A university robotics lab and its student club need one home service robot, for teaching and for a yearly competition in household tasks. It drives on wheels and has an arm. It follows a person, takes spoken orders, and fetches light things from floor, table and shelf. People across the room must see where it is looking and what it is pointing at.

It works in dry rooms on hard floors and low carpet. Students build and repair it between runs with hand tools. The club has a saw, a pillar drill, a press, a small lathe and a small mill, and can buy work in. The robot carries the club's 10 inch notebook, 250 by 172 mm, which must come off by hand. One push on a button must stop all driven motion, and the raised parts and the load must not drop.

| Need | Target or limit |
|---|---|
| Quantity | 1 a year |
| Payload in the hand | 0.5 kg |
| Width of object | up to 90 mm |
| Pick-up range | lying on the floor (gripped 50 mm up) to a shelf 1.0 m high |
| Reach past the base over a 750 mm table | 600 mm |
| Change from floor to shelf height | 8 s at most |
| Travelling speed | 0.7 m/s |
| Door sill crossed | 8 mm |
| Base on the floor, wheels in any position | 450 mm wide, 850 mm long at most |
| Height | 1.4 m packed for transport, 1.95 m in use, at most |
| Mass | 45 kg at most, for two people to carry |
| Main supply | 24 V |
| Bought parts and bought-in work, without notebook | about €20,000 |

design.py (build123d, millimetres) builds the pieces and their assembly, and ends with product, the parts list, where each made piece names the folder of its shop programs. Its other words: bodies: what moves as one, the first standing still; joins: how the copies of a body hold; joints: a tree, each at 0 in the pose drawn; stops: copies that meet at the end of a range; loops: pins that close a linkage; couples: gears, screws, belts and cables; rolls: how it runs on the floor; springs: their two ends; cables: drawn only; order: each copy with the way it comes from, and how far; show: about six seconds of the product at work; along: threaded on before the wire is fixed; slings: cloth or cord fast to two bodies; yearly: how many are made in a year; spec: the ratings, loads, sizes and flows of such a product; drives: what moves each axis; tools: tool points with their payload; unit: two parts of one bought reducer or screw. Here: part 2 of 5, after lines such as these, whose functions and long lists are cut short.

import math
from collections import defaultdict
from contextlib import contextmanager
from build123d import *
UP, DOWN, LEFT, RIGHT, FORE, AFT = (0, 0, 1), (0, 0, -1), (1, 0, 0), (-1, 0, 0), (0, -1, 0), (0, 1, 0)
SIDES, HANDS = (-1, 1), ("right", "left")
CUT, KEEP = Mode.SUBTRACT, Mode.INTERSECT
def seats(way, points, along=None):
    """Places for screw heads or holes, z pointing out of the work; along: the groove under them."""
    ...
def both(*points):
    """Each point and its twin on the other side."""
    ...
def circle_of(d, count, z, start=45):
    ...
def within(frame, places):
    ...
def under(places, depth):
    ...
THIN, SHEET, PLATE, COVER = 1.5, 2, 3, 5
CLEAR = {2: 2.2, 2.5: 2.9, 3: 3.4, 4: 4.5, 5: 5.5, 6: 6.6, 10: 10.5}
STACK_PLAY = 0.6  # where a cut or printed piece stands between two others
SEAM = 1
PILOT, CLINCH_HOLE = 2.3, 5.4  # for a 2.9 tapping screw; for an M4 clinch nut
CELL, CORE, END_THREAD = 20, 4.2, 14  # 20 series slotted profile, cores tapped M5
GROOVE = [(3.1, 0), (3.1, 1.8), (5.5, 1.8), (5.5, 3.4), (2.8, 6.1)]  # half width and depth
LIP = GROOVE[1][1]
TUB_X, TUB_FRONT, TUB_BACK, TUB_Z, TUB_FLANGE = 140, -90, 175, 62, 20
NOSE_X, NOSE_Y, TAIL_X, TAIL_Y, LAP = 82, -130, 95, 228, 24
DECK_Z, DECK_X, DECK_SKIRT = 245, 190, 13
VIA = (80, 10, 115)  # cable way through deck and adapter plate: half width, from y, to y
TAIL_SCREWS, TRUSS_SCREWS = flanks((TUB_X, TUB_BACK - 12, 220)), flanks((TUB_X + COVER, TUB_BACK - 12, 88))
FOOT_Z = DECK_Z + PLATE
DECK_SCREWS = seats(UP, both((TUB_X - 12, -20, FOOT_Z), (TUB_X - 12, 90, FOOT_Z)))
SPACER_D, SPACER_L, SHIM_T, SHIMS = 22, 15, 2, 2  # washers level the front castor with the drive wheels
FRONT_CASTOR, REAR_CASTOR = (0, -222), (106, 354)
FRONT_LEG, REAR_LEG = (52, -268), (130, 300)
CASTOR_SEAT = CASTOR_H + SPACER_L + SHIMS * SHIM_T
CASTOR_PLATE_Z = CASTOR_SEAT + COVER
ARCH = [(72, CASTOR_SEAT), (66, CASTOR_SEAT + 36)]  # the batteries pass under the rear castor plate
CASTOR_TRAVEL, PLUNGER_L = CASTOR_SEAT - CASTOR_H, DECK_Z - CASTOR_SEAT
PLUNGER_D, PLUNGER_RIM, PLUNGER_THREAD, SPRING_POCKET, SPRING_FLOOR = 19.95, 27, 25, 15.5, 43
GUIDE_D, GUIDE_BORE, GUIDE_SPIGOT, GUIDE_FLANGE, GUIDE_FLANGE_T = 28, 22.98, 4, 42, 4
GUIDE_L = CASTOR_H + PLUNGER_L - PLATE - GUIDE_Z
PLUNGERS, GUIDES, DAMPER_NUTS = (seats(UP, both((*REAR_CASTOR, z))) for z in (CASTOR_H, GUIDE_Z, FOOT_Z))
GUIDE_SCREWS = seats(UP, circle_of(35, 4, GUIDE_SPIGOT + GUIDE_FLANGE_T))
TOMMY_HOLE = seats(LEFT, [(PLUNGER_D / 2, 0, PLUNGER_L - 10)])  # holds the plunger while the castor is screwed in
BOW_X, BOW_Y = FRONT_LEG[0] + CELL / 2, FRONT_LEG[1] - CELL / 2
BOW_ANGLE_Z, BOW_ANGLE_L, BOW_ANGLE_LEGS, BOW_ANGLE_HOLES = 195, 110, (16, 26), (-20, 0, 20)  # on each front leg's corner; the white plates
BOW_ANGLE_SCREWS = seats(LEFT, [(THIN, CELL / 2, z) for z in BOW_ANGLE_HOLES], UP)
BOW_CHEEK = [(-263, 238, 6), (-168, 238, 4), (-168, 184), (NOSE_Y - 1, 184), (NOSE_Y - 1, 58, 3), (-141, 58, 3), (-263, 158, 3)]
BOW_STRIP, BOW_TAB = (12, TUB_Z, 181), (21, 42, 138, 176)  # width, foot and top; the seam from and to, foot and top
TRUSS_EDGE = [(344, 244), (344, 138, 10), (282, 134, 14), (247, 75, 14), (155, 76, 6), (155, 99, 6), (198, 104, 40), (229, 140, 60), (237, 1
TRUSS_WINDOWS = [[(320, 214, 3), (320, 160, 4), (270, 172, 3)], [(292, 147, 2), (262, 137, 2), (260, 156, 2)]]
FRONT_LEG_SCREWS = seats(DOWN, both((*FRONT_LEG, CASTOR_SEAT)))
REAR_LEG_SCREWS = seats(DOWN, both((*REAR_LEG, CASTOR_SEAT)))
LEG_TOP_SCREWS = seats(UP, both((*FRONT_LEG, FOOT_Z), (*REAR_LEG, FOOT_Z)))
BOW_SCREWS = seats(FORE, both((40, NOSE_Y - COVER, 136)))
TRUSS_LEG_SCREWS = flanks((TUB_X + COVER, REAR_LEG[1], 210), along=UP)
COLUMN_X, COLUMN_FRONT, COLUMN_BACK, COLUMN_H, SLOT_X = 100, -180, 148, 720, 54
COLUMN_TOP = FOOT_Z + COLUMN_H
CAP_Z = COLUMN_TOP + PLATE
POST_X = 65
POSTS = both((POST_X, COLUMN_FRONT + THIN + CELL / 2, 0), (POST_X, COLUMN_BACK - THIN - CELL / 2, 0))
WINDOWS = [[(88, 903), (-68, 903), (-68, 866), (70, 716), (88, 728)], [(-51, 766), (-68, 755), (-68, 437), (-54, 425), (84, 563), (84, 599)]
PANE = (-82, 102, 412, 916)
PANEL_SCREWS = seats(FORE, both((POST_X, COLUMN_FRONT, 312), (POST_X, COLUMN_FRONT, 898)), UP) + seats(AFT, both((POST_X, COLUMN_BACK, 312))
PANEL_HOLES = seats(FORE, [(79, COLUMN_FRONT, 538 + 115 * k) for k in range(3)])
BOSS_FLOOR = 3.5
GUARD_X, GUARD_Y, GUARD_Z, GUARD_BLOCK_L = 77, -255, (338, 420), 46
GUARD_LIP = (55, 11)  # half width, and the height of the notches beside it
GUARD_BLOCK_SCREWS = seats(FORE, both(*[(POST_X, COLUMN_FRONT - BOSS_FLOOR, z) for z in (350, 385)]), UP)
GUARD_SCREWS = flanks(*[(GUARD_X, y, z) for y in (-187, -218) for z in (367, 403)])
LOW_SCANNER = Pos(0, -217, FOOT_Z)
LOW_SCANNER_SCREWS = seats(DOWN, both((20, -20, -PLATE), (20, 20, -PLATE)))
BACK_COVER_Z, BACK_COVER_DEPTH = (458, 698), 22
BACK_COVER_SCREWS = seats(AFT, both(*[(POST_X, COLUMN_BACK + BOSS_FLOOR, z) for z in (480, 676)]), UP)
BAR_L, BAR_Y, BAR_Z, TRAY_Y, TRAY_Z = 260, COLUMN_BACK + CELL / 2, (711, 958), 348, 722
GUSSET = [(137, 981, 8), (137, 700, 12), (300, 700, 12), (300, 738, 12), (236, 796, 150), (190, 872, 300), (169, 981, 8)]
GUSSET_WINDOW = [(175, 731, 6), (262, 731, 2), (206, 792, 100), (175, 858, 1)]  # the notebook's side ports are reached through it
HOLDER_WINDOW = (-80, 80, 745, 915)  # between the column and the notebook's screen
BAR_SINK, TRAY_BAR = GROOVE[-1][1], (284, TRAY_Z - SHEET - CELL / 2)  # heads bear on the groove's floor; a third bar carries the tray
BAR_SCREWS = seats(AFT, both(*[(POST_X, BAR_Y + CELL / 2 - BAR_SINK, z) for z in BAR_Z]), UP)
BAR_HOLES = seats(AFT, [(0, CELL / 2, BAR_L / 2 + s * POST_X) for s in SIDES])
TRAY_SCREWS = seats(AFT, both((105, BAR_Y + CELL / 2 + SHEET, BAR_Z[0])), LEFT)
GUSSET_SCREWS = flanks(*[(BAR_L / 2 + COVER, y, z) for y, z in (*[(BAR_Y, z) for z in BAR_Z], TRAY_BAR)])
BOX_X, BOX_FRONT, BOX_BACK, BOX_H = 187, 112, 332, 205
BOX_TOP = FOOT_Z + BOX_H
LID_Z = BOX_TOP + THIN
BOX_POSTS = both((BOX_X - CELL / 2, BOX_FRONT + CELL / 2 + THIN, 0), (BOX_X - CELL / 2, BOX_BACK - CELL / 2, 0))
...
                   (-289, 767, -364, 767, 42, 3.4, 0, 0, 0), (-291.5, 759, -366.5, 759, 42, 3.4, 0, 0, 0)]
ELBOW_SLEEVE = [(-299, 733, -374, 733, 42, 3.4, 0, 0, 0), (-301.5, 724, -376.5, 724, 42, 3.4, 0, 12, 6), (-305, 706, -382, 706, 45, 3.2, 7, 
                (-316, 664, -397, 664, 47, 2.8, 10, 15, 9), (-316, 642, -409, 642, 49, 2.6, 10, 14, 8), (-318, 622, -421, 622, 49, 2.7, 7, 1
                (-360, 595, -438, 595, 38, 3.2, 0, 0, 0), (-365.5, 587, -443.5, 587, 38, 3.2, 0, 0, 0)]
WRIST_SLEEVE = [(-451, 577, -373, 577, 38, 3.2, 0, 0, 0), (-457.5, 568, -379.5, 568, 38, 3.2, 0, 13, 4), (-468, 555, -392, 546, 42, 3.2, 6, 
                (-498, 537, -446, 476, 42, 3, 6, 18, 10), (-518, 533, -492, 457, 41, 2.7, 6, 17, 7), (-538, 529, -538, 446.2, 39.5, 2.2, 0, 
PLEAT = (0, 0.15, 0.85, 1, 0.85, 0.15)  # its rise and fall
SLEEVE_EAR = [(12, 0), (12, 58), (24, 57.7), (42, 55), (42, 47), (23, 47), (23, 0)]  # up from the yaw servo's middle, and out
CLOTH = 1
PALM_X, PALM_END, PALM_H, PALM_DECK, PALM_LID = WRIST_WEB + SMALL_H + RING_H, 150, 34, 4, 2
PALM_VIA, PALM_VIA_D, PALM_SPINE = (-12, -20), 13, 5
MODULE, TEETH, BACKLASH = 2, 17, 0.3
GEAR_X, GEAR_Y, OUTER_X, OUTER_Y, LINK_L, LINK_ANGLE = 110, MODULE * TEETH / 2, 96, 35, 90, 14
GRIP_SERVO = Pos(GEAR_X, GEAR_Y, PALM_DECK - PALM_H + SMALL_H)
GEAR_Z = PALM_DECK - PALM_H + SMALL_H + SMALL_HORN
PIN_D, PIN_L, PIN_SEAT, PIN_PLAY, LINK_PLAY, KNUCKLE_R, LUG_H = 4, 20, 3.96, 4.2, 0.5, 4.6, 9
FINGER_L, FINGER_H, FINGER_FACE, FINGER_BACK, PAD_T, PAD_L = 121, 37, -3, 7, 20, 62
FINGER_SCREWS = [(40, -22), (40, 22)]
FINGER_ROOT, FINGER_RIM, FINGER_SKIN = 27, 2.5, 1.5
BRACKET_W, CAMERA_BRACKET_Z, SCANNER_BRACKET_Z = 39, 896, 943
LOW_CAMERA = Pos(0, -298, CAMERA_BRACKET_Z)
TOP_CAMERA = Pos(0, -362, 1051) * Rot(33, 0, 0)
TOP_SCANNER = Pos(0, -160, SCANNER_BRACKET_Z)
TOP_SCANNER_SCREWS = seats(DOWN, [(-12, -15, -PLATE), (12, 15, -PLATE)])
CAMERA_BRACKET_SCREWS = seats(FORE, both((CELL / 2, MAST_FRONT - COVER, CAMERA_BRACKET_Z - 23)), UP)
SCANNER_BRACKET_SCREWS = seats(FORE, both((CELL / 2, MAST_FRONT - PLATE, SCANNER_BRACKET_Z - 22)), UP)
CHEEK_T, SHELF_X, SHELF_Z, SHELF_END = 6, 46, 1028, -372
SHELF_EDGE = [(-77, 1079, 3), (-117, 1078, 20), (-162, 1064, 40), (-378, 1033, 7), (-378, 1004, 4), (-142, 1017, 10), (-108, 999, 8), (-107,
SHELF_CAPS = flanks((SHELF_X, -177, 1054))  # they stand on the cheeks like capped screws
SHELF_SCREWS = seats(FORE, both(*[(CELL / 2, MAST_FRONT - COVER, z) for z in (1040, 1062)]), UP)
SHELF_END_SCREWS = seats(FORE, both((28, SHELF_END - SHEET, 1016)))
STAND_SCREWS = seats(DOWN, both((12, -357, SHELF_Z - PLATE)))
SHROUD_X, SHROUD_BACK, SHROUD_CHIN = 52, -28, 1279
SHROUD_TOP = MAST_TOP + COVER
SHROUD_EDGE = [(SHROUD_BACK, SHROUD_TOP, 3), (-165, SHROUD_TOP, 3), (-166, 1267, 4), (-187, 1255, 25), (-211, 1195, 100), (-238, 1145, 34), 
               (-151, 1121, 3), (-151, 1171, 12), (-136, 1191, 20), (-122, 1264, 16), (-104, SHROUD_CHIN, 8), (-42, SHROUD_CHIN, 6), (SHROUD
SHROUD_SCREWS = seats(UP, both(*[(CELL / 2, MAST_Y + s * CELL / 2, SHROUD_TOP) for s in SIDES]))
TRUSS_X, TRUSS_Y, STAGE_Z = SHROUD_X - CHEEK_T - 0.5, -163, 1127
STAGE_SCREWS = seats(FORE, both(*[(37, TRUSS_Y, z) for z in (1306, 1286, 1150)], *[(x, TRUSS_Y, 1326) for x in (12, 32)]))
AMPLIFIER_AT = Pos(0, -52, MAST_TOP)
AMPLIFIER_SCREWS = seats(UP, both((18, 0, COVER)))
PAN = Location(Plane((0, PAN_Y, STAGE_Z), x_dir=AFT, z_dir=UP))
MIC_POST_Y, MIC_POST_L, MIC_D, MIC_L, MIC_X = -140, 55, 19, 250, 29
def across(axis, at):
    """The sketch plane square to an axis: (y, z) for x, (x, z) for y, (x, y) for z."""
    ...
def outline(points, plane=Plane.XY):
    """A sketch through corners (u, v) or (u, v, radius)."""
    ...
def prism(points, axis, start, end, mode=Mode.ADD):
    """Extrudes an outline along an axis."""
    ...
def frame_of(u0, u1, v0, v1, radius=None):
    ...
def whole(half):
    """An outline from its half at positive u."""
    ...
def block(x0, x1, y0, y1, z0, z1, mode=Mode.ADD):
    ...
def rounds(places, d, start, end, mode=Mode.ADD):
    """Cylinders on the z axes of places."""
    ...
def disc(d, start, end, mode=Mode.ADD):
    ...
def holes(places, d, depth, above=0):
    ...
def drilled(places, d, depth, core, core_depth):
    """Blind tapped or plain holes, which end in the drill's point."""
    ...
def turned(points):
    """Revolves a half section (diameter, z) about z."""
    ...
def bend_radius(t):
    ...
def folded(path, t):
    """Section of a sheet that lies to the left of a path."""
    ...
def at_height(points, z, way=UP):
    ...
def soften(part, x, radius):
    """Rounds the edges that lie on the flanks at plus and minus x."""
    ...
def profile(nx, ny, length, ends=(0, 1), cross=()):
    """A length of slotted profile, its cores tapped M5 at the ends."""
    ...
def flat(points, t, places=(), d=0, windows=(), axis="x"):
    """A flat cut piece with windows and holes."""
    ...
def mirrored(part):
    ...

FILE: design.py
# ================================================================ adapter plate and castor frames
def make_adapter_plate():
    x, y = REAR_CASTOR
    ear = [(x + 34, BOX_BACK, 4), (x + 12, y + 15, 12), (x - 12, y + 15, 12), (x - 34, BOX_BACK, 4)]  # bears a rear castor's spring and damper
    with BuildPart() as plate:
        prism(whole([(BOW_X, BOW_Y, 3), (BOW_X, COLUMN_FRONT, 2), (COLUMN_X, COLUMN_FRONT, 3), (COLUMN_X, -40, 3), (TUB_X, -40, 6), (TUB_X, BOX_FRONT, 3), (BOX_X, BOX_FRONT, 2), (BOX_X, BOX_BACK, 2), *ear]), "z", DECK_Z, FOOT_Z)
        for window in (frame_of(-VIA[0], *VIA, 10), frame_of(-45, 45, -172, -118, 10), frame_of(-65, 65, 178, 226, 10), frame_of(-105, 25, 260, 308, 10), frame_of(-165, -100, 135, 230, 10), frame_of(100, 165, 135, 180, 10)):
            prism(window, "z", DECK_Z, FOOT_Z, CUT)
        holes(at_height(POSTS + SPINE_ENDS + BOX_POSTS, FOOT_Z) + LEG_TOP_SCREWS, CLEAR[5], PLATE)
        holes(DECK_SCREWS, CLEAR[4], PLATE)
        holes(within(LOW_SCANNER, LOW_SCANNER_SCREWS), CLEAR[3], PLATE)
        holes(under(UNIT_SCREWS, PLATE), CLINCH_HOLE, PLATE)
        holes(BOARD_FEET + DAMPER_NUTS, CLEAR[3], PLATE)
    return plate.part


def make_front_castor_plate():
    with BuildPart() as plate:
        prism(folded([(NOSE_Y, CASTOR_PLATE_Z - 36), (NOSE_Y, CASTOR_PLATE_Z), (BOW_Y, CASTOR_PLATE_Z)], COVER), "x", -BOW_X, BOW_X)
        fillet(plate.edges().filter_by(Axis.Z).group_by(Axis.Y)[0], 3)
        holes(at_height([FRONT_CASTOR], CASTOR_PLATE_Z), CLEAR[10], COVER)
        holes(FRONT_LEG_SCREWS, CLEAR[5], COVER)
        holes(BOW_SCREWS, CLEAR[4], COVER)
    return plate.part


def make_rear_castor_plate():
    front, back, ear = REAR_LEG[1] - CELL / 2, REAR_CASTOR[1] + GUIDE_FLANGE / 2 + 1, ARCH[0][0] + 12
    with BuildPart() as plate:
        prism(folded(whole([(-TUB_X, CASTOR_SEAT), *[(-x, z) for x, z in ARCH]]), COVER), "y", front, back)
        prism(whole([(TUB_X, front, 3), (TUB_X, front + 30, 20), (TUB_X - 14, back, 18), (ear, back, 20), (ear, front + 30, 1)]), "z", CASTOR_SEAT, DECK_Z, KEEP)
        holes(under(GUIDES, -GUIDE_SPIGOT), GUIDE_D + 0.3, COVER)
        holes([guide * at for guide in GUIDES for at in GUIDE_SCREWS], 3, COVER + GUIDE_FLANGE_T)
        holes(REAR_LEG_SCREWS, CLEAR[5], COVER)
    return plate.part


def make_castor_leg():
    return profile(1, 1, DECK_Z - CASTOR_PLATE_Z)


def make_castor_spacer():
    with BuildPart() as spacer:
        turned([(CLEAR[10], 0), (SPACER_D, 0), (SPACER_D, SPACER_L - 0.5), (SPACER_D - 1, SPACER_L), (CLEAR[10], SPACER_L)])
    return spacer.part


def make_castor_plunger():
    rim = PLUNGER_L - PLATE
    with BuildPart() as plunger:
        turned([(10, 0), (PLUNGER_D - 1, 0), (PLUNGER_D, 0.5), (PLUNGER_D, rim), (PLUNGER_RIM, rim), (PLUNGER_RIM, PLUNGER_L), (SPRING_POCKET, PLUNGER_L), (SPRING_POCKET, SPRING_FLOOR),
                (CLEAR[10], SPRING_FLOOR), (CLEAR[10], PLUNGER_THREAD), (10, PLUNGER_THREAD)])
        holes(TOMMY_HOLE, 4, PLUNGER_D)
    return plunger.part


def make_castor_guide():
    top = GUIDE_SPIGOT + GUIDE_FLANGE_T
    with BuildPart() as guide:
        turned([(GUIDE_BORE + 1, 0), (GUIDE_D - 1, 0), (GUIDE_D, 0.5), (GUIDE_D, GUIDE_SPIGOT), (GUIDE_FLANGE, GUIDE_SPIGOT), (GUIDE_FLANGE, top), (GUIDE_D, top), (GUIDE_D, GUIDE_L),
                (GUIDE_BORE + 1, GUIDE_L), (GUIDE_BORE, GUIDE_L - 0.5), (GUIDE_BORE, 0.5)])
        holes(GUIDE_SCREWS, CLEAR[3], GUIDE_FLANGE_T)
    return guide.part


def make_coil_spring(spring):
    return make_tube(spring["outer"] - 2 * spring["wire"], spring["outer"], spring["fitted_length"])


def make_castor_truss():
    return flat(TRUSS_EDGE, COVER, [TRUSS_SCREWS[0], TRUSS_LEG_SCREWS[0]], CLEAR[4], TRUSS_WINDOWS)


def make_bow_angle():
    front, side = BOW_ANGLE_LEGS
    with BuildPart() as angle:
        prism(folded([(-front, -THIN), (THIN, -THIN), (THIN, side)], THIN), "z", -BOW_ANGLE_L / 2, BOW_ANGLE_L / 2)
        holes(BOW_ANGLE_SCREWS, CLEAR[4], THIN)
    return angle.part


def make_bow_cheek():
    return flat(BOW_CHEEK, COVER)


def make_bow_plate():
    inner, outer, foot, top = BOW_TAB
    with BuildPart() as plate:
        prism(whole([(59, FOOT_Z + 4, 8), (59, CASTOR_PLATE_Z, 5), (outer, CASTOR_PLATE_Z), (outer, foot, 3)]), "y", 0, COVER)
        for s in SIDES:  # the seam round the tongue
            block(s * outer, s * (outer + 2 * SEAM), 0, COVER, CASTOR_PLATE_Z, top, CUT)
            block(s * inner, s * outer, 0, COVER, top - 2 * SEAM, top, CUT)
    return plate.part


def make_bow_strip():
    width, foot, top = BOW_STRIP
    return flat(frame_of(-width / 2, width / 2, foot, top, 1), SHEET, axis="y")


# ================================================================ column
def make_corner_post():
    return profile(1, 1, COLUMN_H)


def make_spine_post():
    return profile(1, 2, COLUMN_H)


def make_left_panel():
    with BuildPart() as panel:
        prism(folded([(SLOT_X, COLUMN_FRONT), (COLUMN_X, COLUMN_FRONT), (COLUMN_X, COLUMN_BACK), (SLOT_X, COLUMN_BACK)], THIN), "z", FOOT_Z, COLUMN_TOP - STACK_PLAY)
        for window in WINDOWS:
            prism([(*p, 2) for p in window], "x", COLUMN_X - THIN, COLUMN_X, CUT)
        holes(PANEL_SCREWS + GUARD_BLOCK_SCREWS + BACK_COVER_SCREWS + BAR_SCREWS, CLEAR[4], CELL + PLATE)
        holes(PANEL_HOLES, 2, THIN)
    return panel.part


def make_right_panel():
    return mirrored(make_left_panel())


def make_window_pane():
    return flat(frame_of(*PANE, 5), THIN)


def make_top_plate():
    with BuildPart() as plate:
        prism(whole([(26, MAST_BACK + 2), (26, MAST_BACK - 3), (SLOT_X, MAST_BACK - 3), (SLOT_X, COLUMN_FRONT, 2), (COLUMN_X, COLUMN_FRONT, 3), (COLUMN_X, COLUMN_BACK, 3)]), "z", COLUMN_TOP, CAP_Z)
        prism(whole([(24, HOOD_EDGE[1][0] + 1, 2), (24, 8, 2), (52, 8, 8), (52, CHAIN_FIXED_Y - 22, 8)]), "z", COLUMN_TOP, CAP_Z, CUT)
        prism(frame_of(-CHAIN_WAY[0], CHAIN_WAY[0], CHAIN_FIXED_Y - CHAIN_WAY[1], CHAIN_FIXED_Y + CHAIN_WAY[1], 1), "z", COLUMN_TOP, CAP_Z, CUT)
        holes(at_height([(0, SCREW_Y - HEAD_WAY_OFFSET)], CAP_Z), HEAD_WAY_D, PLATE)
        holes(at_height([BRAKE_VIA], CAP_Z), GROMMET_HOLE, PLATE)
        holes(at_height(POSTS + SPINE_ENDS, CAP_Z), CLEAR[5], PLATE)
        holes(under(CHAIN_FIXED_SCREWS + HOOD_SCREWS, PLATE), 3, PLATE)
    return plate.part


def make_back_cover():
    back = COLUMN_BACK + BACK_COVER_DEPTH
    with BuildPart() as cover:
        prism(whole([(COLUMN_X, COLUMN_BACK), (COLUMN_X, back, 4)]), "z", *BACK_COVER_Z)
        block(SHEET - COLUMN_X, COLUMN_X - SHEET, COLUMN_BACK, back - SHEET, BACK_COVER_Z[0] + SHEET, BACK_COVER_Z[1] - SHEET, CUT)
        rounds(BACK_COVER_SCREWS, 13, -BOSS_FLOOR, BACK_COVER_DEPTH - BOSS_FLOOR)
        holes(BACK_COVER_SCREWS, CLEAR[4], BOSS_FLOOR)
        holes(BACK_COVER_SCREWS, 8.5, 0, BACK_COVER_DEPTH)
    return cover.part


def make_guard():
    with BuildPart() as guard:
        prism(folded(whole([(-GUARD_X, COLUMN_FRONT - 1), (-GUARD_X, GUARD_Y)]), SHEET), "z", *GUARD_Z)
        for s in SIDES:
            block(s * GUARD_LIP[0], s * GUARD_X, GUARD_Y, COLUMN_FRONT - GUARD_BLOCK_L, GUARD_Z[0], GUARD_Z[0] + GUARD_LIP[1], CUT)
        holes(GUARD_SCREWS, CLEAR[3], SHEET)
    return guard.part


def make_guard_block():
    half = GUARD_X - SHEET - POST_X
    centre = Pos(-POST_X, 0, 0)
    with BuildPart() as piece:
        prism(frame_of(-half, half, GUARD_Z[0] + 2, GUARD_Z[1] - 4, 2), "y", COLUMN_FRONT, COLUMN_FRONT - GUARD_BLOCK_L)
        holes(within(centre, GUARD_BLOCK_SCREWS[1::2]), CLEAR[4], BOSS_FLOOR)
        holes(within(centre, GUARD_BLOCK_SCREWS[1::2]), 8.5, 0, GUARD_BLOCK_L)
        holes(within(centre, GUARD_SCREWS[4:]), PILOT, 2 * half + SHEET)
    return piece.part


def make_holder_bar():
    return profile(1, 1, BAR_L, cross=BAR_HOLES)


def make_holder_back():
    sunk = CELL / 2 - GROOVE[-1][1]
    return flat(frame_of(-BAR_L / 2, BAR_L / 2, BAR_Z[0] + sunk, BAR_Z[1] - sunk - 0.4), COVER, windows=[frame_of(*HOLDER_WINDOW, 12)], axis="y")


def make_holder_gusset():
    return flat(GUSSET, COVER, GUSSET_SCREWS[:3], CLEAR[5], [GUSSET_WINDOW])


def make_notebook_tray():
    front = BAR_Y + CELL / 2
    with BuildPart() as tray:
        prism(folded([(TRAY_Y, TRAY_Z), (front, TRAY_Z), (front, BAR_Z[0] - CELL / 2)], SHEET), "x", 2 - BAR_L / 2, BAR_L / 2 - 2)
        prism(frame_of(-90, 90, front + 35, TRAY_Y - 35, 12), "z", TRAY_Z - SHEET, TRAY_Z, CUT)
        holes(TRAY_SCREWS, CLEAR[4], SHEET)
        holes(BAR_SCREWS[:2], 8.5, 0, BAR_SINK + SHEET)
    return tray.part


# ================================================================ rear housing and fenders
def make_housing_post():
    return profile(1, 1, BOX_H)


def make_housing_lid():
    front = BOX_FRONT - THIN
    with BuildPart() as lid:
        prism(folded([(BOX_BACK + THIN, LID_Z), (front, LID_Z), (front, FOOT_Z + STACK_PLAY)], THIN), "x", -BOX_X, BOX_X)
        block(-COLUMN_X - 1, COLUMN_X + 1, front, COLUMN_BACK + 4, FOOT_Z, LID_Z, CUT)
        holes(LID_SCREWS, CLEAR[5], THIN)
        holes(within(STOP_AT, STOP_SCREWS) + within(HUB_AT, HUB_SCREWS), CLEAR[4], THIN)
        with BuildSketch(across("z", BOX_TOP)), Locations(LID_VIA):
            Circle(GRIP_HOLE / 2)
            Rectangle(GRIP_HOLE, GRIP_FLATS, mode=KEEP)
        extrude(amount=THIN, mode=CUT)
        x, y, _ = HUB_AT.position
        prism(frame_of(x - 39, x + 39, y - 20, y + 27, 3), "z", BOX_TOP, LID_Z, CUT)
    return lid.part


def make_housing_hatch():
    with BuildPart() as hatch:
        prism(frame_of(-BOX_X, BOX_X, FOOT_Z + STACK_PLAY, BOX_TOP, 2), "y", BOX_BACK, BOX_BACK + THIN)
        holes(HATCH_SCREWS, CLEAR[4], THIN)
        holes(SWITCHES + SOCKETS[:1], SWITCH_D + 0.2, THIN)
        holes(SOCKETS[1:] + FUSES, SOCKET_D + 0.2, THIN)
        with BuildSketch(across("y", BOX_BACK)):  # vents
            with Locations((80, 345)), GridLocations(14, 1, 11, 1):
                SlotOverall(110, 6, rotation=90)
        extrude(amount=-THIN, mode=CUT)
    return hatch.part


def make_housing_side():
    return flat(BOX_SIDE, COVER)


def fender_arc(r0, r1, a0, a1, x0, x1, mode=Mode.ADD):
    """A slice of the fender's round, between two angles from upright."""
    section = Plane((0, FENDER_Y, DECK_Z), x_dir=LEFT, z_dir=Vector(FORE).rotate(Axis.X, a0))
    revolve(outline(frame_of(x0, x1, r0, r1), section), Axis((0, FENDER_Y, DECK_Z), LEFT), a1 - a0, mode=mode)


def make_left_fender():
    back, inner = BOX_FRONT - THIN - 0.5, FENDER_R - FENDER_WALL
    with BuildPart() as fender:
        fender_arc(0, FENDER_R, 0, 90, COLUMN_X + STACK_PLAY, FENDER_X)
        block(COLUMN_X + STACK_PLAY, FENDER_X, FENDER_Y, back, DECK_Z, DECK_Z + FENDER_R)
        fillet([e for e in fender.edges().group_by(Axis.X)[-1] if e.center().Z > DECK_Z + 0.6 * FENDER_R], 2)
        fender_arc(0, inner, 0, 90, COLUMN_X, FENDER_X - SHEET, CUT)
        block(COLUMN_X, FENDER_X - SHEET, FENDER_Y, back, DECK_Z, DECK_Z + inner, CUT)
        for start, end in FENDER_WINDOWS:
            fender_arc(inner - 1, FENDER_R + 1, start, end, *FENDER_WINDOW_X, CUT)
        block(FENDER_X - 0.8, FENDER_X, *FENDER_NOTCH[:2], DECK_Z, DECK_Z + FENDER_NOTCH[2], CUT)
        rounds(FENDER_SCREWS[1::2], 13, -SHEET, -16)
        holes(FENDER_SCREWS[1::2], PILOT, 13)
    return fender.part


def make_right_fender():
    return mirrored(make_left_fender())


def make_fender_insert():
    half, outer = (FENDER_WINDOW_X[1] - FENDER_WINDOW_X[0]) / 2 + 1.5, FENDER_R - FENDER_WALL
    with BuildPart() as insert:
        fender_arc(outer - THIN, outer, 0, 89.5, -half, half)
    return insert.part


def make_power_board():
    with BuildPart() as board:
        prism(frame_of(-BOARD_L / 2, BOARD_L / 2, -BOARD_W / 2, BOARD_W / 2), "z", 0, BOARD_T)
        holes(at_height(BOARD_HOLES, BOARD_T), 3.2, BOARD_T)
        holes(at_height([FUSE_PEG], BOARD_T), 2.4, BOARD_T)
        holes(at_height(RAIL_PLUG_PEGS, BOARD_T), 3, BOARD_T)
    return board.part


# ================================================================ lift
def make_nut_strip():
    """It stands on the adapter plate, which brings its threads level with the rail's holes."""
    with BuildPart() as strip:
        block(FOOT_Z - RAIL_Z, RAIL_L, -STRIP_W / 2, STRIP_W / 2, -LIP - PLATE, -LIP)
        holes(at_height([(u, 0) for u in RAIL_HOLES], -LIP), 3, PLATE)
    return strip.part


def make_lift_bracket():
    back, wide = SPINE_BACK + PLATE, SPINE_X + CELL / 2
    with BuildPart() as bracket:
        prism(folded([(SCREW_Y - 22, LIFT_MOTOR_Z), (back, LIFT_MOTOR_Z), (back, FOOT_BLOCK_TOP + 3)], PLATE), "x", -BLOCK_X, BLOCK_X)
        prism(frame_of(-wide, wide, LIFT_MOTOR_Z + 10, FOOT_BLOCK_TOP + 3, 3), "y", SPINE_BACK, back)
        holes(at_height([(0, SCREW_Y)], LIFT_MOTOR_Z + PLATE), 22.2, PLATE)
        holes(LIFT_MOTOR_SCREWS, CLEAR[3], PLATE)
        holes(LIFT_BRACKET_SCREWS, CLEAR[4], PLATE)
        holes(FOOT_BLOCK_SCREWS, CLEAR[5], PLATE)
    return bracket.part


FOOT_BLOCK_AT, NUT_BLOCK_AT = SCREW_AXIS * Pos(0, 0, FOOT_BLOCK_Z), SCREW_AXIS * Pos(0, 0, NUT_Z + NUT_FLANGE)
FOOT_BLOCK_TAPS = under(within(FOOT_BLOCK_AT.inverse(), FOOT_BLOCK_SCREWS), PLATE)
NUT_BLOCK_WAYS = under(within(NUT_BLOCK_AT.inverse(), NUT_BLOCK_SCREWS), PLATE)
HEAD_BLOCK_HOLES = [(x, y - SCREW_Y) for x, y, _ in SPINE_ENDS[:2]]
BRAKE_HOLES = circle_of(BRAKE_PCD, 3, 0, 0)


def bearing_bore(d, top, depth):
    """A bore with its lead-in."""
    disc(d, top - depth, top, CUT)
    with Locations((0, 0, top)):
        Cone(d / 2, d / 2 + 0.4, 0.4, align=(Align.CENTER, Align.CENTER, Align.MAX), mode=CUT)


def make_foot_block():
    with BuildPart() as piece:
        prism(frame_of(-BLOCK_X, BLOCK_X, -BLOCK_X, FOOT_BLOCK_REACH, 2), "z", 0, FOOT_BLOCK_H)
        bearing_bore(FOOT_BEARING_D, FOOT_BLOCK_H, 2 * FOOT_BEARING_W)
        disc(FOOT_LIP_D, 0, FOOT_BLOCK_H, CUT)
        drilled(at_height(FOOT_COVER_HOLES, FOOT_BLOCK_H), 3, 7, 2.5, 9)
        drilled(FOOT_BLOCK_TAPS, 5, 8.5, 4.2, 10)
    return piece.part


def make_foot_cover():
    with BuildPart() as cover:
        prism(frame_of(-BLOCK_X, BLOCK_X, -BLOCK_X, BLOCK_X, 2), "z", 0, PLATE)
        disc(FOOT_LIP_D, 0, PLATE, CUT)
        holes(at_height(FOOT_COVER_HOLES, PLATE), CLEAR[3], PLATE)
    return cover.part

def make_head_block():
    length, width, height = HEAD_BLOCK
    with BuildPart() as piece:
        prism(frame_of(-length / 2, length / 2, -width / 2, 13, 4), "z", 0, height)
        prism(frame_of(-width / 2, width / 2, 0, width / 2, 4), "z", 0, height)
        fillet([e for e in piece.edges().filter_by(Axis.Z) if abs(abs(e.center().X) - width / 2) < 1e-3 and abs(e.center().Y - 13) < 1e-3], 6)
        disc(HEAD_BEARING_D, 0, height, CUT)
        Cone(HEAD_BEARING_D / 2 + 0.4, HEAD_BEARING_D / 2, 0.4, align=(Align.CENTER, Align.CENTER, Align.MIN), mode=CUT)  # it slides down over the bearing
        holes(at_height(HEAD_BLOCK_HOLES, height), CLEAR[5], height)
        holes(at_height(BRAKE_HOLES, height), 3, height)
    return piece.part


def make_nut_block():
    with BuildPart() as piece:
        prism(frame_of(-BLOCK_X, BLOCK_X, CARRIAGE_Y - SCREW_Y, NUT_BLOCK_BACK, 2), "z", 0, NUT_BLOCK_H)
        disc(NUT_SEAT, 0, NUT_BLOCK_H, CUT)
        Cone(NUT_SEAT / 2 + 0.4, NUT_SEAT / 2, 0.4, align=(Align.CENTER, Align.CENTER, Align.MIN), mode=CUT)
        drilled(at_height(NUT_HOLES, 0, DOWN), 4, 10, 3.3, 12.5)
        holes(NUT_BLOCK_WAYS, CLEAR[4], 60)
    return piece.part


def make_carriage_plate():
    low, high = CARRIAGE_Z
    with BuildPart() as plate:
        prism(whole([(CARRIAGE_X, low, 4), (CARRIAGE_X, low + 45, 4), (CELL + 4, low + 60, 10), (CELL + 4, high - 65, 10), (CARRIAGE_X, high - 50, 4), (CARRIAGE_X, high, 4)]), "y", MAST_BACK, CARRIAGE_Y)
        holes(CARRIAGE_SCREWS, CLEAR[3], CARRIAGE_T)
        holes(MAST_SCREWS, CLEAR[4], CARRIAGE_T)
        holes(NUT_BLOCK_SCREWS, 4, 60)
    return plate.part


def make_chain_bracket():
    front, top, end = SCREW_Y + NUT_BLOCK_BACK, CARRIAGE_Z[1], CHAIN_MOVING_Y
    with BuildPart() as bracket:
        prism(folded([(end + 18, top), (front, top), (front, NUT_Z + NUT_FLANGE)], PLATE), "x", -CHAIN_FOOT - 5, CHAIN_FOOT + 5)
        prism(frame_of(-CHAIN_WAY[0], CHAIN_WAY[0], end - CHAIN_WAY[1], end + CHAIN_WAY[1], 1), "z", top - PLATE, top, CUT)
        holes(NUT_BLOCK_SCREWS, CLEAR[4], PLATE)
        holes(under(CHAIN_MOVING_SCREWS, PLATE), 3, PLATE)
    return bracket.part


def make_brake_hood():
    room = [(-68, CAP_Z), (-4, CAP_Z), (-4, 997, 2), (-22.7, 1012, 38), (-68, 1015, 1)]
    with BuildPart() as hood:
        prism(HOOD_EDGE, "x", -HOOD_X, HOOD_X)
        fillet([e for e in hood.edges() if abs(e.center().X) > HOOD_X - 1 and e.center().Z > CAP_Z + 1], 2)
        prism(frame_of(-HOOD_X - 10, HOOD_X + 10, -42, -30, 4), "z", CAP_Z, CAP_Z + PLATE)
        prism(room, "x", SHEET - HOOD_X, HOOD_X - SHEET, CUT)
        holes(HOOD_SCREWS, CLEAR[3], PLATE)
        holes(at_height([BRAKE_VIA], CAP_Z), GROMMET_FLANGE + 2, 0, PLATE)
    return hood.part


def make_mast():
    return profile(2, 2, MAST_TOP - CARRIAGE_Z[0], ends=(1,))


# ================================================================ arm
def make_shoulder_cheek():
    with BuildPart() as cheek:
        prism(SHOULDER_CHEEK, "x", 0, PLATE)
        rounds(CHEEK_SCREWS[:4], CLEAR[4], -50, 50, CUT)
        rounds(within(YAW_SERVO, side_screws(PLATE, [1])), CLEAR[3], -50, 50, CUT)
    return cheek.part


def yoke(right, left, web, half, t=PLATE, driven=(1,)):
    """A bent fork along -z from its joint, between two inner faces: cheeks round the joint that run to a web of the given half width. A cheek that isn't driven seats the idler."""
    flanks_, shoulder = (right - t, left + t), web - t - bend_radius(t) - 2
    with BuildPart() as fork:
        prism(folded([(flanks_[0], YOKE_R), (flanks_[0], -web), (flanks_[1], -web), (flanks_[1], YOKE_R)], t), "y", -max(half, YOKE_R), max(half, YOKE_R))
        with BuildSketch(Plane.YZ):
            reach = math.atan2(-shoulder, half) + math.acos(YOKE_R / math.hypot(half, shoulder))
            tangent = (YOKE_R * math.cos(reach), YOKE_R * math.sin(reach))
            Circle(YOKE_R)
            Polygon(*whole([(half, -web), (half, -shoulder), tangent]), align=None)
        extrude(amount=flanks_[1], both=True, mode=KEEP)
        for s, x in zip(SIDES, flanks_):
            face = Location(Plane((x, 0, 0), x_dir=UP, z_dir=(s, 0, 0)))
            if s in driven:
                holes(within(face, on_horn(HORN_HOLES, 0)), CLEAR[3], t)
                holes(within(face, on_horn(HORN_DOWELS, 0)), DOWEL_SEAT, t)
            else:
                holes([face], IDLER_SEAT, t)
    return fork.part


YAW_YOKE_AT = Location(Plane((0, YAW_Y, YAW_Z), x_dir=UP, z_dir=AFT))
LINK_ENDS = both((CELL / 2, 0, 0))


def make_yaw_yoke():
    web = SHOULDER_REACH - BIG_W / 2
    with BuildPart() as fork:
        add(yoke(-BIG_HORN, YAW_HUB_TOP, web, BIG_H - 2))
        for s in SIDES:  # ears for the sleeve's hem
            prism([(u, s * v) for u, v in SLEEVE_EAR], "z", -web, PLATE - web)
        holes(within(YAW_YOKE_AT.inverse(), YAW_WEB_SCREWS), CLEAR[3], PLATE)
    return fork.part


YAW_PLATE_SCREWS = seats(UP, [(u, v, YAW_PLATE_T - YAW_PLATE_SINK) for u, v, _ in BIG_FRONT_HOLES])


def make_yaw_bearing_plate():
    with BuildPart() as plate:
        with BuildSketch():
            Circle(YAW_PLATE_R)
            add(outline([(0, -YAW_PLATE_R), (YAW_PLATE_END, -YAW_PLATE_R, 4), (YAW_PLATE_END, YAW_PLATE_R, 4), (0, YAW_PLATE_R)]))
        extrude(amount=YAW_PLATE_T)
        disc(BIG_BOSS, 0, YAW_PLATE_T, CUT)
        bearing_bore(YAW_SEAT, YAW_PLATE_T, YAW_BEARING_W)
        holes(YAW_PLATE_SCREWS, CLEAR[3], YAW_PLATE_T)
        holes(YAW_PLATE_SCREWS, 6, 0, YAW_PLATE_SINK)
    return plate.part


def make_yaw_hub():
    with BuildPart() as hub:
        turned([(HUB_BORE, BIG_HORN), (YAW_JOURNAL - 0.6, BIG_HORN), (YAW_JOURNAL, BIG_HORN + 0.3), (YAW_JOURNAL, YAW_PLATE_TOP), (YAW_COLLAR, YAW_PLATE_TOP), (YAW_COLLAR, YAW_HUB_TOP), (HUB_BORE, YAW_HUB_TOP)])
        holes(on_horn(HORN_HOLES, YAW_HUB_TOP), CLEAR[3], YAW_PLATE_T)
        holes(on_horn(HORN_DOWELS, YAW_HUB_TOP), DOWEL_SEAT, YAW_PLATE_T)
    return hub.part


def make_horn_shim():
    with BuildPart() as shim:
        disc(2 * YOKE_R, 0, HORN_SHIM)
        holes(on_horn(HORN_HOLES, HORN_SHIM), CLEAR[3], HORN_SHIM)
        holes(on_horn(HORN_DOWELS, HORN_SHIM), CLEAR[DOWEL_D], HORN_SHIM)
    return shim.part


def make_shoulder_yoke():
    inside = BIG_H / 2 + BIG_HORN + HORN_SHIM
    with BuildPart() as fork:
        add(yoke(-inside, inside, SHOULDER_WEB, 14, YOKE_T, SIDES))
        holes(at_height(LINK_ENDS, YOKE_T - SHOULDER_WEB), CLEAR[5], YOKE_T)
    return fork.part


def make_elbow_yoke():
    with BuildPart() as fork:
        add(yoke(-BIG_HORN, BIG_HORN, ELBOW_WEB, 11, YOKE_T))
        holes(at_height(LINK_ENDS, YOKE_T - ELBOW_WEB), CLEAR[5], YOKE_T)
    return fork.part


def make_wrist_yoke():
    with BuildPart() as fork:
        add(yoke(-BIG_HORN, BIG_HORN, WRIST_WEB, 18))
        holes(ROLL_SCREWS, CLEAR[2.5], PLATE)
    return fork.part


def make_servo_clamp():
    out, tip = BIG_W / 2 + SHEET, BIG_SIDE_HOLES[0][0] - 5
    with BuildPart() as clamp:
        prism(folded([(out, tip), (out, CLAMP_WEB), (-out, CLAMP_WEB), (-out, tip)], SHEET), "x", -CELL, CELL)
        holes(within(LINK_SERVO, side_screws(SHEET)), CLEAR[3], SHEET)
        holes(at_height(LINK_ENDS, CLAMP_WEB), CLEAR[5], SHEET)
    return clamp.part


def make_upper_arm_bar():
    return profile(1, 2, UPPER_L - SHOULDER_WEB - CLAMP_WEB)


def make_forearm_bar():
    return profile(1, 2, FORE_L - ELBOW_WEB - CLAMP_WEB)


UPPER_SCREWS = seats(AFT, [(CELL / 2, CELL / 2 + UPPER_BOSS, -COVER_SCREW_AT)], UP)
FORE_SCREWS = seats(FORE, both((CELL / 2, -CELL / 2 - FORE_BOSS, -COVER_SCREW_AT)), UP)


def arm_cover(size, lands, screws, boss, free):
    """It is screwed against one face of the bar; the leads pass on the right of the other, free one."""
    width, depth, corner, start, end = size
    with BuildPart() as cover:
        prism(frame_of(-width / 2, width / 2, -depth / 2, depth / 2, corner), "z", -start, -end)
        fillet(cover.edges().group_by(Axis.Z)[-1], 3)
        prism(frame_of(SHEET - width / 2, width / 2 - SHEET, SHEET - depth / 2, depth / 2 - SHEET, corner - SHEET), "z", -start - PLATE, -end, CUT)
        for s in SIDES:  # ribs that guide it on the bar
            block(s * CELL, s * (width / 2 - 1), -5, 5, -start - PLATE, -end)
        rounds(screws, 12, -boss, max(0, depth / 2 - CELL / 2 - boss - 1))
        block(-CELL - 0.4, CELL + 0.4, free * (CELL / 2 + STACK_PLAY), -free * CELL / 2, -start, -end, CUT)
        holes(screws, CLEAR[4], boss)
        holes(screws, 8.5, 0, depth / 2)
        prism(frame_of(6 - width / 2, -6, free * 6, free * (depth / 2 - 8), 5), "z", -start, -start - PLATE, CUT)  # cable way, which passes a plug
        for z in lands:
            block(width / 2 - 1, width / 2 + LAND, -5, 5, -z - 5, -z + 5)
            block(1 - width / 2, -width / 2 - LAND, -5, 5, -z - 5, -z + 5)
    return cover.part


def make_upper_arm_cover():
    return arm_cover(UPPER_COVER, UPPER_LANDS, UPPER_SCREWS, UPPER_BOSS, -1)


def make_forearm_cover():
    with BuildPart() as cover:
        add(arm_cover(FORE_COVER, [FORE_LAND], FORE_SCREWS, FORE_BOSS, 1))
        block(-7, 7, FORE_COVER[1] / 2 - 1, FORE_COVER[1] / 2 + REAR_LAND, 3 - FORE_LAND, -7 - FORE_LAND)
    return cover.part


def make_idler_pin():
    collar = IDLER_END + IDLER_FLOAT
    with BuildPart() as pin:
        turned([(IDLER_BORE, -IDLER_PILOT), (IDLER_JOURNAL - 1, -IDLER_PILOT), (IDLER_JOURNAL, 0.5 - IDLER_PILOT), (IDLER_JOURNAL, collar), (IDLER_COLLAR, collar), (IDLER_COLLAR, IDLER_TOP), (IDLER_BORE, IDLER_TOP)])
        disc(IDLER_SINK, IDLER_END, IDLER_TOP, CUT)
        disc(IDLER_PULL, IDLER_END - IDLER_PULL_L, IDLER_END, CUT)
    return pin.part


def make_bearing_ring():
    screws = at_height(SMALL_FRONT_HOLES, RING_H)
    with BuildPart() as ring:
        turned([(RING_LIP_D, 0), (RING_D, 0), (RING_D, RING_H - 0.5), (RING_D - 1, RING_H), (RING_LIP_D, RING_H)])
        bearing_bore(RING_SEAT, RING_H, THIN_BEARING_W)
        holes(screws, CLEAR[2.5], RING_H)
        holes(screws, 5, RING_SINK)
        holes(at_height(RING_PILOTS, RING_H), 3, RING_H)
    return ring.part


def make_wrist_ring():
    with BuildPart() as ring:
        turned([(RING_LIP_D, 0), (RING_D, 0), (RING_D, WRIST_FLANGE), (WRIST_BOSS, WRIST_FLANGE), (WRIST_BOSS, RING_H - 0.3), (WRIST_BOSS - 0.6, RING_H), (RING_LIP_D, RING_H)])
        bearing_bore(RING_SEAT, RING_H, THIN_BEARING_W)
        holes(at_height(SMALL_FRONT_HOLES, WRIST_FLANGE), CLEAR[2.5], WRIST_FLANGE)
        holes(seats(UP, WRIST_WINDOWS), WRIST_WINDOW, WRIST_FLANGE)
        holes(seats(UP, [WRIST_VIA]), SLIT_HOLE, WRIST_FLANGE)
        holes(at_height([WRIST_VIA], 0, DOWN), SLIT_FLANGE + 1, WRIST_FLANGE - PLATE)  # thinned for the grommet
    return ring.part


def make_hub_washer():
    with BuildPart() as washer:
        disc(HUB_WASHER_D, 0, SHEET)
        holes(seats(UP, circle_of(SMALL_PCD, 4, SHEET)), CLEAR[2], SHEET)
    return washer.part


def make_servo_hub():
    collar = RING_H - THIN_BEARING_W
    with BuildPart() as hub:
        turned([(HUB_BORE, SMALL_HORN + 0.5), (HUB_BORE + 1, SMALL_HORN), (HUB_COLLAR, SMALL_HORN), (HUB_COLLAR, collar), (HUB_JOURNAL, collar), (HUB_JOURNAL, RING_H - 0.3), (HUB_JOURNAL - 0.6, RING_H), (HUB_BORE, RING_H)])
        holes(HUB_SCREWS_AT, CLEAR[2], RING_H + HUB_WALL)
    return hub.part


def sleeve_points(side, rows, gathers, crook, count=24):
    """Rows of control points for the inside of a sleeve's half, seam to seam, with pleats and slanting gathers that draw off the former."""
    split = len(PLEAT)
    steps = split * (len(rows) - 1)
    grid = []
    for i in range(steps + 1):
        k = min(i // split, len(rows) - 2)
        f = i / split - k
        if i % split and not any(rows[k][6:] + rows[k + 1][6:7]):
            continue
        y0, z0, y1, z1, half, full, depth = (a + f * (b - a) for a, b in zip(rows[k][:7], rows[k + 1]))
        middle, reach = Vector(0, (y0 + y1) / 2, (z0 + z1) / 2), Vector(0, (y1 - y0) / 2, (z1 - z0) / 2)
        fade = lambda a: min(1, max(crook, 0.75 * math.pi - abs(a)))
        gather = lambda a: depth * fade(a) * math.sin(math.pi * (gathers * i / steps + 0.4 * math.sin(a + 7 * i / steps) + 0.2 * math.sin(2 * a + 1))) ** 2
        row = []
        for j in range(count + 1):
            a = side * math.pi * j / count
            r = (abs(math.sin(a)) ** full + abs(math.cos(a)) ** full) ** (-1 / full)
            pleat = PLEAT[i % split] * rows[k][8 if 2 * j < count else 7]
            row.append(middle + Vector((half + gather(a)) * r * math.sin(a), 0, 0) + reach * ((1 + pleat / reach.length) * r * math.cos(a)))
        grid.append(row)
    eased = [[p + (q - p) * f for p, q in zip(one, other)] for one, other in zip(grid, grid[1:]) for f in (0.25, 0.75)]  # rounds every fold
    return [grid[0], *eased[1:-1], grid[-1]]


def sleeve_curve(row):
    return Edge.make_bspline(row, [0] * 2 + list(range(len(row) - 1)) + [len(row) - 2] * 2, 2)


SLEEVES = {"shoulder": (SHOULDER_SLEEVE, 5.5, 0), "elbow": (ELBOW_SLEEVE, 7, 1), "wrist": (WRIST_SLEEVE, 5.5, 0.7)}  # rows, number of gathers, their share in the joint's crook


def make_sleeve(joint, side):
    grid = sleeve_points(side, *SLEEVES[joint])
    ways = [Vector(side, 0, 0), Vector(-side, 0, 0)]
    sense = math.copysign(1, side * (grid[0][-1] - grid[0][0]).cross(grid[1][0] - grid[0][0]).X)
    sections = []
    for i, row in enumerate(grid):
        outer = []
        for j, p in enumerate(row):
            round_ = ways[j > 0] if j in (0, len(row) - 1) else (row[j + 1] - row[j - 1]).normalized()
            runs = [p - grid[i - 1][j], grid[i + 1][j] - p] if 0 < i < len(grid) - 1 else [Vector(side * sense, 0, 0).cross(row[-1] - row[0])] * 2
            before, after = (round_.cross(run).normalized() for run in runs)
            outer.append(p + (before + after) * (sense * CLOTH / (1 + before.dot(after))))
        sections.append([sleeve_curve(outer), Edge.make_line(outer[-1], row[-1]), sleeve_curve(row), Edge.make_line(row[0], outer[0])])
    bands = [Face.make_surface_from_curves(a, b) for one, other in zip(sections, sections[1:]) for a, b in zip(one, other)]
    with BuildPart() as half:
        add(Solid(Shell([Face(Wire(sections[0])), *bands, Face(Wire(sections[-1]))])))
    return half.part


# ================================================================ gripper
PALM_HUB = Rot(0, 90, 0) * Pos(0, 0, PALM_X - RING_H)
PALM_SCREWS = within(PALM_HUB, HUB_SCREWS_AT)
GRIP_SERVO_SCREWS = within(GRIP_SERVO, seats(DOWN, [(u, v, w - PALM_DECK) for u, v, w in SMALL_BACK_HOLES]))
GRIP_FLANK_SCREWS = within(GRIP_SERVO, seats(FORE, [(u, -v - PALM_SPINE, w) for u, v, w in SMALL_SIDE_HOLES]))
LUGS = ((GEAR_Z - LINK_PLAY - LUG_H, GEAR_Z - LINK_PLAY), (GEAR_Z + PLATE + LINK_PLAY, GEAR_Z + PLATE + LINK_PLAY + LUG_H))
INNER_PIVOT = (GEAR_X - OUTER_X, GEAR_Y - OUTER_Y)
KNUCKLE_H, PALM_PIVOTS = 14, [(OUTER_X, s * OUTER_Y) for s in SIDES]


def make_palm():
    back, wide, flank_ = PALM_X + 1, OUTER_Y - 4, GEAR_Y - SMALL_W / 2
    with BuildPart() as palm:
        prism(frame_of(-OUTER_Y, OUTER_Y, -PALM_H, PALM_H, 6), "x", back, PALM_X + HUB_WALL)
        rounds(seats(LEFT, [(PALM_X, 0, 0)]), HUB_COLLAR, 0, 1)
        for s, t in zip(SIDES, (PALM_DECK, PALM_LID)):
            prism(frame_of(back + 1, PALM_END, -wide, wide, 2), "z", s * (PALM_H - t), s * PALM_H)
            rounds(at_height(PALM_PIVOTS, s * PALM_H, (0, 0, s)), 2 * KNUCKLE_R, 0, -KNUCKLE_H)
            for v in SIDES:
                block(back + 2, OUTER_X, v * (wide - 2), v * (OUTER_Y + 1), s * (PALM_H - KNUCKLE_H), s * PALM_H)
        for low, high in LUGS:
            prism([(back + 2, -GEAR_Y - 7), (GEAR_X + 6, -GEAR_Y - 7, 6), (GEAR_X + 6, -GEAR_Y + 6, 6), (back + 2, -GEAR_Y + 6)], "z", low, high)
        top, rim = GEAR_Z - 1, PALM_H - 1  # a spine ties floor, back and lid to the servo's flank, and a web ties the lower lug to the spine
        prism([(back + 1, -rim), (PALM_END - 8, -rim), (PALM_END - 8, top, 6), (OUTER_X, top), (OUTER_X, top + 10), (GEAR_X, rim), (back + 1, rim)], "y", flank_ - PALM_SPINE, flank_)
        block(back + 1, GEAR_X + 6, -GEAR_Y, flank_, LUGS[0][0], -LUGS[0][0])
        rounds([PALM_HUB], HUB_WASHER_D + 1, RING_H + HUB_WALL, RING_H + HUB_WALL + SHEET + 0.4, CUT)  # the washer slides in from the left
        block(PALM_X + HUB_WALL, PALM_X + HUB_WALL + SHEET + 0.4, 0, flank_, -HUB_WASHER_D / 2 - 0.5, HUB_WASHER_D / 2 + 0.5, CUT)
        holes(GRIP_FLANK_SCREWS, CLEAR[2.5], PALM_SPINE)
        holes(at_height(PALM_PIVOTS, PALM_H), PIN_SEAT, 2 * PALM_H)
        holes(at_height([(GEAR_X, -GEAR_Y)], LUGS[1][1]), PIN_SEAT, LUGS[1][1] - LUGS[0][0])
        holes(at_height([(GEAR_X, -GEAR_Y)], PALM_H), 6, PALM_DECK)
        holes(at_height([(GEAR_X, GEAR_Y)], PALM_H), 21, PALM_DECK)
        holes(PALM_SCREWS, CLEAR[2] + 0.2, HUB_WALL)
        holes(GRIP_SERVO_SCREWS, CLEAR[2.5], PALM_DECK)
        holes(seats(RIGHT, [(back, *PALM_VIA)]), PALM_VIA_D, HUB_WALL)  # cable way
        prism(frame_of(OUTER_X + 8, PALM_END - 3, 3 - wide, flank_ - PALM_SPINE - 2, 3), "z", PALM_LID - PALM_H, PALM_DECK - PALM_H, CUT)
    return palm.part


def tooth(at):
    """An involute tooth whose middle points along an angle; each flank is an arc through three of its points."""
    pitch = MODULE * TEETH / 2
    base = pitch * math.cos(math.radians(20))
    involute = lambda r: math.tan(math.acos(base / r)) - math.acos(base / r)
    half = lambda r: (math.pi * MODULE / 2 - BACKLASH / 2) / (2 * pitch) + involute(pitch) - involute(max(r, base))
    point = lambda r, s: (r * math.cos(math.radians(at) + s * half(r)), r * math.sin(math.radians(at) + s * half(r)))
    root, tip = pitch - 1.25 * MODULE - 0.5, pitch + MODULE
    with BuildSketch() as sketch:
        with BuildLine():
            for s in SIDES:
                Line(point(root, s), point(base, s))
                ThreePointArc(point(base, s), point(pitch + 0.3, s), point(tip, s))
            Line(point(tip, -1), point(tip, 1))
            Line(point(root, -1), point(root, 1))
        make_face()
    return sketch.sketch


def toothed_link(side):
    """The inner link of a finger; the left one sits on the servo's horn and turns the right one."""
    step = 360 / TEETH
    mesh = -side * (90 + LINK_ANGLE)
    with BuildPart() as link:
        with BuildSketch():
            Circle(MODULE * (TEETH / 2 - 1.25))
            with Locations((LINK_L / 2, 0)):
                SlotCenterToCenter(LINK_L, 11)
            for k in (-2, -1, 0, 1, 2) if side > 0 else (-1.5, -0.5, 0.5, 1.5):
                add(tooth(mesh + k * step))
        extrude(amount=PLATE)
        holes(at_height([(LINK_L, 0)], PLATE), PIN_PLAY, PLATE)
        holes(at_height([(0, 0)], PLATE), HUB_BORE + 0.2 if side > 0 else PIN_PLAY, PLATE)
        if side > 0:
            holes(at_height(circle_of(SMALL_PCD, 4, 0), PLATE), CLEAR[2], PLATE)
    return link.part


def make_drive_link():
    return toothed_link(1)


def make_idle_link():
    return toothed_link(-1)


def make_outer_link():
    gap = PALM_H + LINK_PLAY
    with BuildPart() as link:
        with BuildSketch(Plane.XY.offset(-50)):
            with Locations((LINK_L / 2, 0)):
                SlotCenterToCenter(LINK_L, 16)
        extrude(amount=100)
        prism([(-9, -41), (14, -49, 20), (36, -49, 20), (50, -43, 20), (LINK_L + 9, -41), (LINK_L + 9, 41), (36, 47, 60), (-9, 42)], "y", -9, 9, KEEP)
        block(-9, LINK_L + 9, -9, KNUCKLE_R + 0.6, -gap, gap, CUT)
        prism([(6, -42), (15, -45.5, 10), (34, -45.5, 10), (49, -40.3, 10), (LINK_L - 8, -39), (LINK_L - 8, 39.5), (36, 44, 30), (6, 41)], "y", -9, 6, CUT)
        block(-9, -1, -9, 9, -gap, gap, CUT)
        block(LINK_L + 1, LINK_L + 9, -9, 9, -gap, gap, CUT)
        rounds(at_height([(0, 0), (LINK_L, 0)], 0), PIN_PLAY, -50, 50, CUT)
    return link.part


def finger(side):
    """Drawn from its outer pivot; side 1 is the left one."""
    u, v = INNER_PIVOT
    with BuildPart() as piece:
        prism([(9, -FINGER_H - 3, 2), (FINGER_L, -FINGER_H, 7), (FINGER_L, FINGER_H, 7), (9, FINGER_H + 3, 2)], "y", side * FINGER_FACE, side * FINGER_BACK)
        fillet(piece.edges().group_by(Axis.Y)[-1 if side > 0 else 0], 1.8)
        for low, high in ((FINGER_RIM - FINGER_H, -13), (-11, 11), (13, FINGER_H - FINGER_RIM)):  # pockets between two ribs
            prism(frame_of(FINGER_ROOT, FINGER_L - FINGER_RIM, low, high, 5), "y", side * FINGER_FACE, side * (FINGER_BACK - FINGER_SKIN), CUT)
        bosses = seats((0, -side, 0), [(x, side * FINGER_FACE, z) for x, z in FINGER_SCREWS])
        rounds(bosses, 7.5, 0, FINGER_FACE - FINGER_BACK + 1)
        for s in SIDES:
            rounds(at_height([(0, 0)], s * PALM_H, (0, 0, s)), 2 * KNUCKLE_R, 0, -KNUCKLE_H)
            block(0, 12, -3, 3, s * (PALM_H - KNUCKLE_H), s * PALM_H)
        for low, high in LUGS:
            prism([(u - 5, side * (v - 5), 4.9), (u + 5, side * (v - 5), 4.9), (u + 12, 0), (u - 4, 0)], "z", low, high)
        holes(at_height([(0, 0)], PALM_H), PIN_SEAT, 2 * PALM_H)
        holes(at_height([(u, side * v)], PALM_H), PIN_SEAT, 2 * PALM_H)
        holes(bosses, PILOT, 8.4)
    return piece.part


def make_left_finger():
    return finger(1)


def make_right_finger():
    return finger(-1)


def make_finger_plate():
    windows = [frame_of(35, 57, -14, 14, 4)] + [frame_of(FINGER_L - PAD_L + 4, FINGER_L - 6, s * 3.5, s * (FINGER_H - 7), 4) for s in SIDES]
    return flat(frame_of(30, FINGER_L, 1 - FINGER_H, FINGER_H - 1, 6), SHEET, seats(AFT, [(x, 0, z) for x, z in FINGER_SCREWS]), CLEAR[3], windows, "y")


def make_finger_pad():
    return flat(frame_of(FINGER_L - PAD_L - 1, FINGER_L - 1, 2 - FINGER_H, FINGER_H - 2, 5), PAD_T, axis="y")


# ================================================================ sensors, shelf and head
def sensor_bracket(top, end, screws, seats_on_top, d, t):
    with BuildPart() as bracket:
        prism(folded([(MAST_FRONT, top - 32), (MAST_FRONT, top), (end, top)], t), "x", -BRACKET_W / 2, BRACKET_W / 2)
        holes(screws, CLEAR[4], t)
        holes(seats_on_top, d, t)
    return bracket.part


TRIPOD_SCREW = seats(DOWN, [(0, 0, -COVER)])


def make_camera_bracket():
    return sensor_bracket(CAMERA_BRACKET_Z, LOW_CAMERA.position.Y - 12, CAMERA_BRACKET_SCREWS, within(LOW_CAMERA, TRIPOD_SCREW), 6.8, COVER)


def make_scanner_bracket():
    return sensor_bracket(SCANNER_BRACKET_Z, TOP_SCANNER.position.Y - 25, SCANNER_BRACKET_SCREWS, within(TOP_SCANNER, TOP_SCANNER_SCREWS), CLEAR[3], PLATE)


def make_sensor_shelf():
    inner = SHELF_X - CHEEK_T
    with BuildPart() as shelf:
        for s in SIDES:
            prism(SHELF_EDGE, "x", s * inner, s * SHELF_X)
        soften(shelf, SHELF_X, 2.5)
        rounds(SHELF_CAPS, 6, 0, 0.8)
        block(-inner, inner, MAST_FRONT - COVER, MAST_FRONT, SHELF_Z - PLATE, 1072)
        block(-inner, inner, SHELF_END + PLATE, MAST_FRONT, SHELF_Z - PLATE, SHELF_Z)
        prism([(SHELF_END, 1008), (SHELF_END + 10, 1008), (SHELF_END + 10, SHELF_Z), (SHELF_END, SHELF_Z, 2.5)], "x", -inner, inner)
        holes(SHELF_SCREWS, CLEAR[4], COVER)
        holes(SHELF_END_SCREWS, PILOT, 12)
        holes(STAND_SCREWS, CLEAR[3], PLATE)
        holes(at_height([(-29, -130)], SHELF_Z), 16, PLATE)  # cable way
    return shelf.part


def make_shelf_end():
    half = SHELF_X - CHEEK_T - 0.5
    with BuildPart() as end:
        prism(folded([(-310, SHELF_Z + SHEET), (SHELF_END - SHEET, SHELF_Z + SHEET), (SHELF_END - SHEET, 1007)], SHEET), "x", -half, half)
        holes(SHELF_END_SCREWS + STAND_SCREWS, CLEAR[3], 6)
    return end.part


def make_camera_stand():
    foot = SHELF_Z + SHEET
    rear, front = ((TOP_CAMERA * Pos(0, y, 0)).position for y in (13, -9))
    with BuildPart() as stand:
        prism([(front.Y, foot), (-350, foot), (-350, rear.Z - 4), (rear.Y, rear.Z), (front.Y, front.Z)], "x", -17, 17)
        holes(within(TOP_CAMERA, TRIPOD_SCREW), 6.8, COVER)
        holes(within(TOP_CAMERA, TRIPOD_SCREW), 12, 0, 30)
        holes(STAND_SCREWS, PILOT, 16)
    return stand.part


def make_head_shroud():
    inner, front = SHROUD_X - CHEEK_T, SHROUD_EDGE[1][0]
    with BuildPart() as shroud:
        prism(SHROUD_EDGE, "x", -SHROUD_X, SHROUD_X)
        soften(shroud, SHROUD_X, 2.5)
        block(-inner, inner, -400, SHROUD_BACK - PLATE, 1100, MAST_TOP, CUT)
        block(-inner, inner, SHROUD_BACK - PLATE, 0, 1100, 1297, CUT)
        for at in STAGE_SCREWS:
            x, _, z = at.position
            block(x - math.copysign(5, x), math.copysign(inner, x), TRUSS_Y + PLATE, TRUSS_Y + 12, z - 6, MAST_TOP if z > MAST_TOP - 20 else z + 6)
        holes(STAGE_SCREWS, PILOT, 12)
        holes(SHROUD_SCREWS + at_height([(0, MIC_POST_Y)], SHROUD_TOP), CLEAR[5], COVER)
        holes(within(AMPLIFIER_AT, AMPLIFIER_SCREWS), CLEAR[3], COVER)
        holes(at_height([(-36, -62)], SHROUD_TOP), 9, COVER)  # microphone lead
    return shroud.part


RING_FOOT_SCREWS = within(PAN, seats(DOWN, [(u, v, -PLATE) for u, v, _ in RING_PILOTS]))
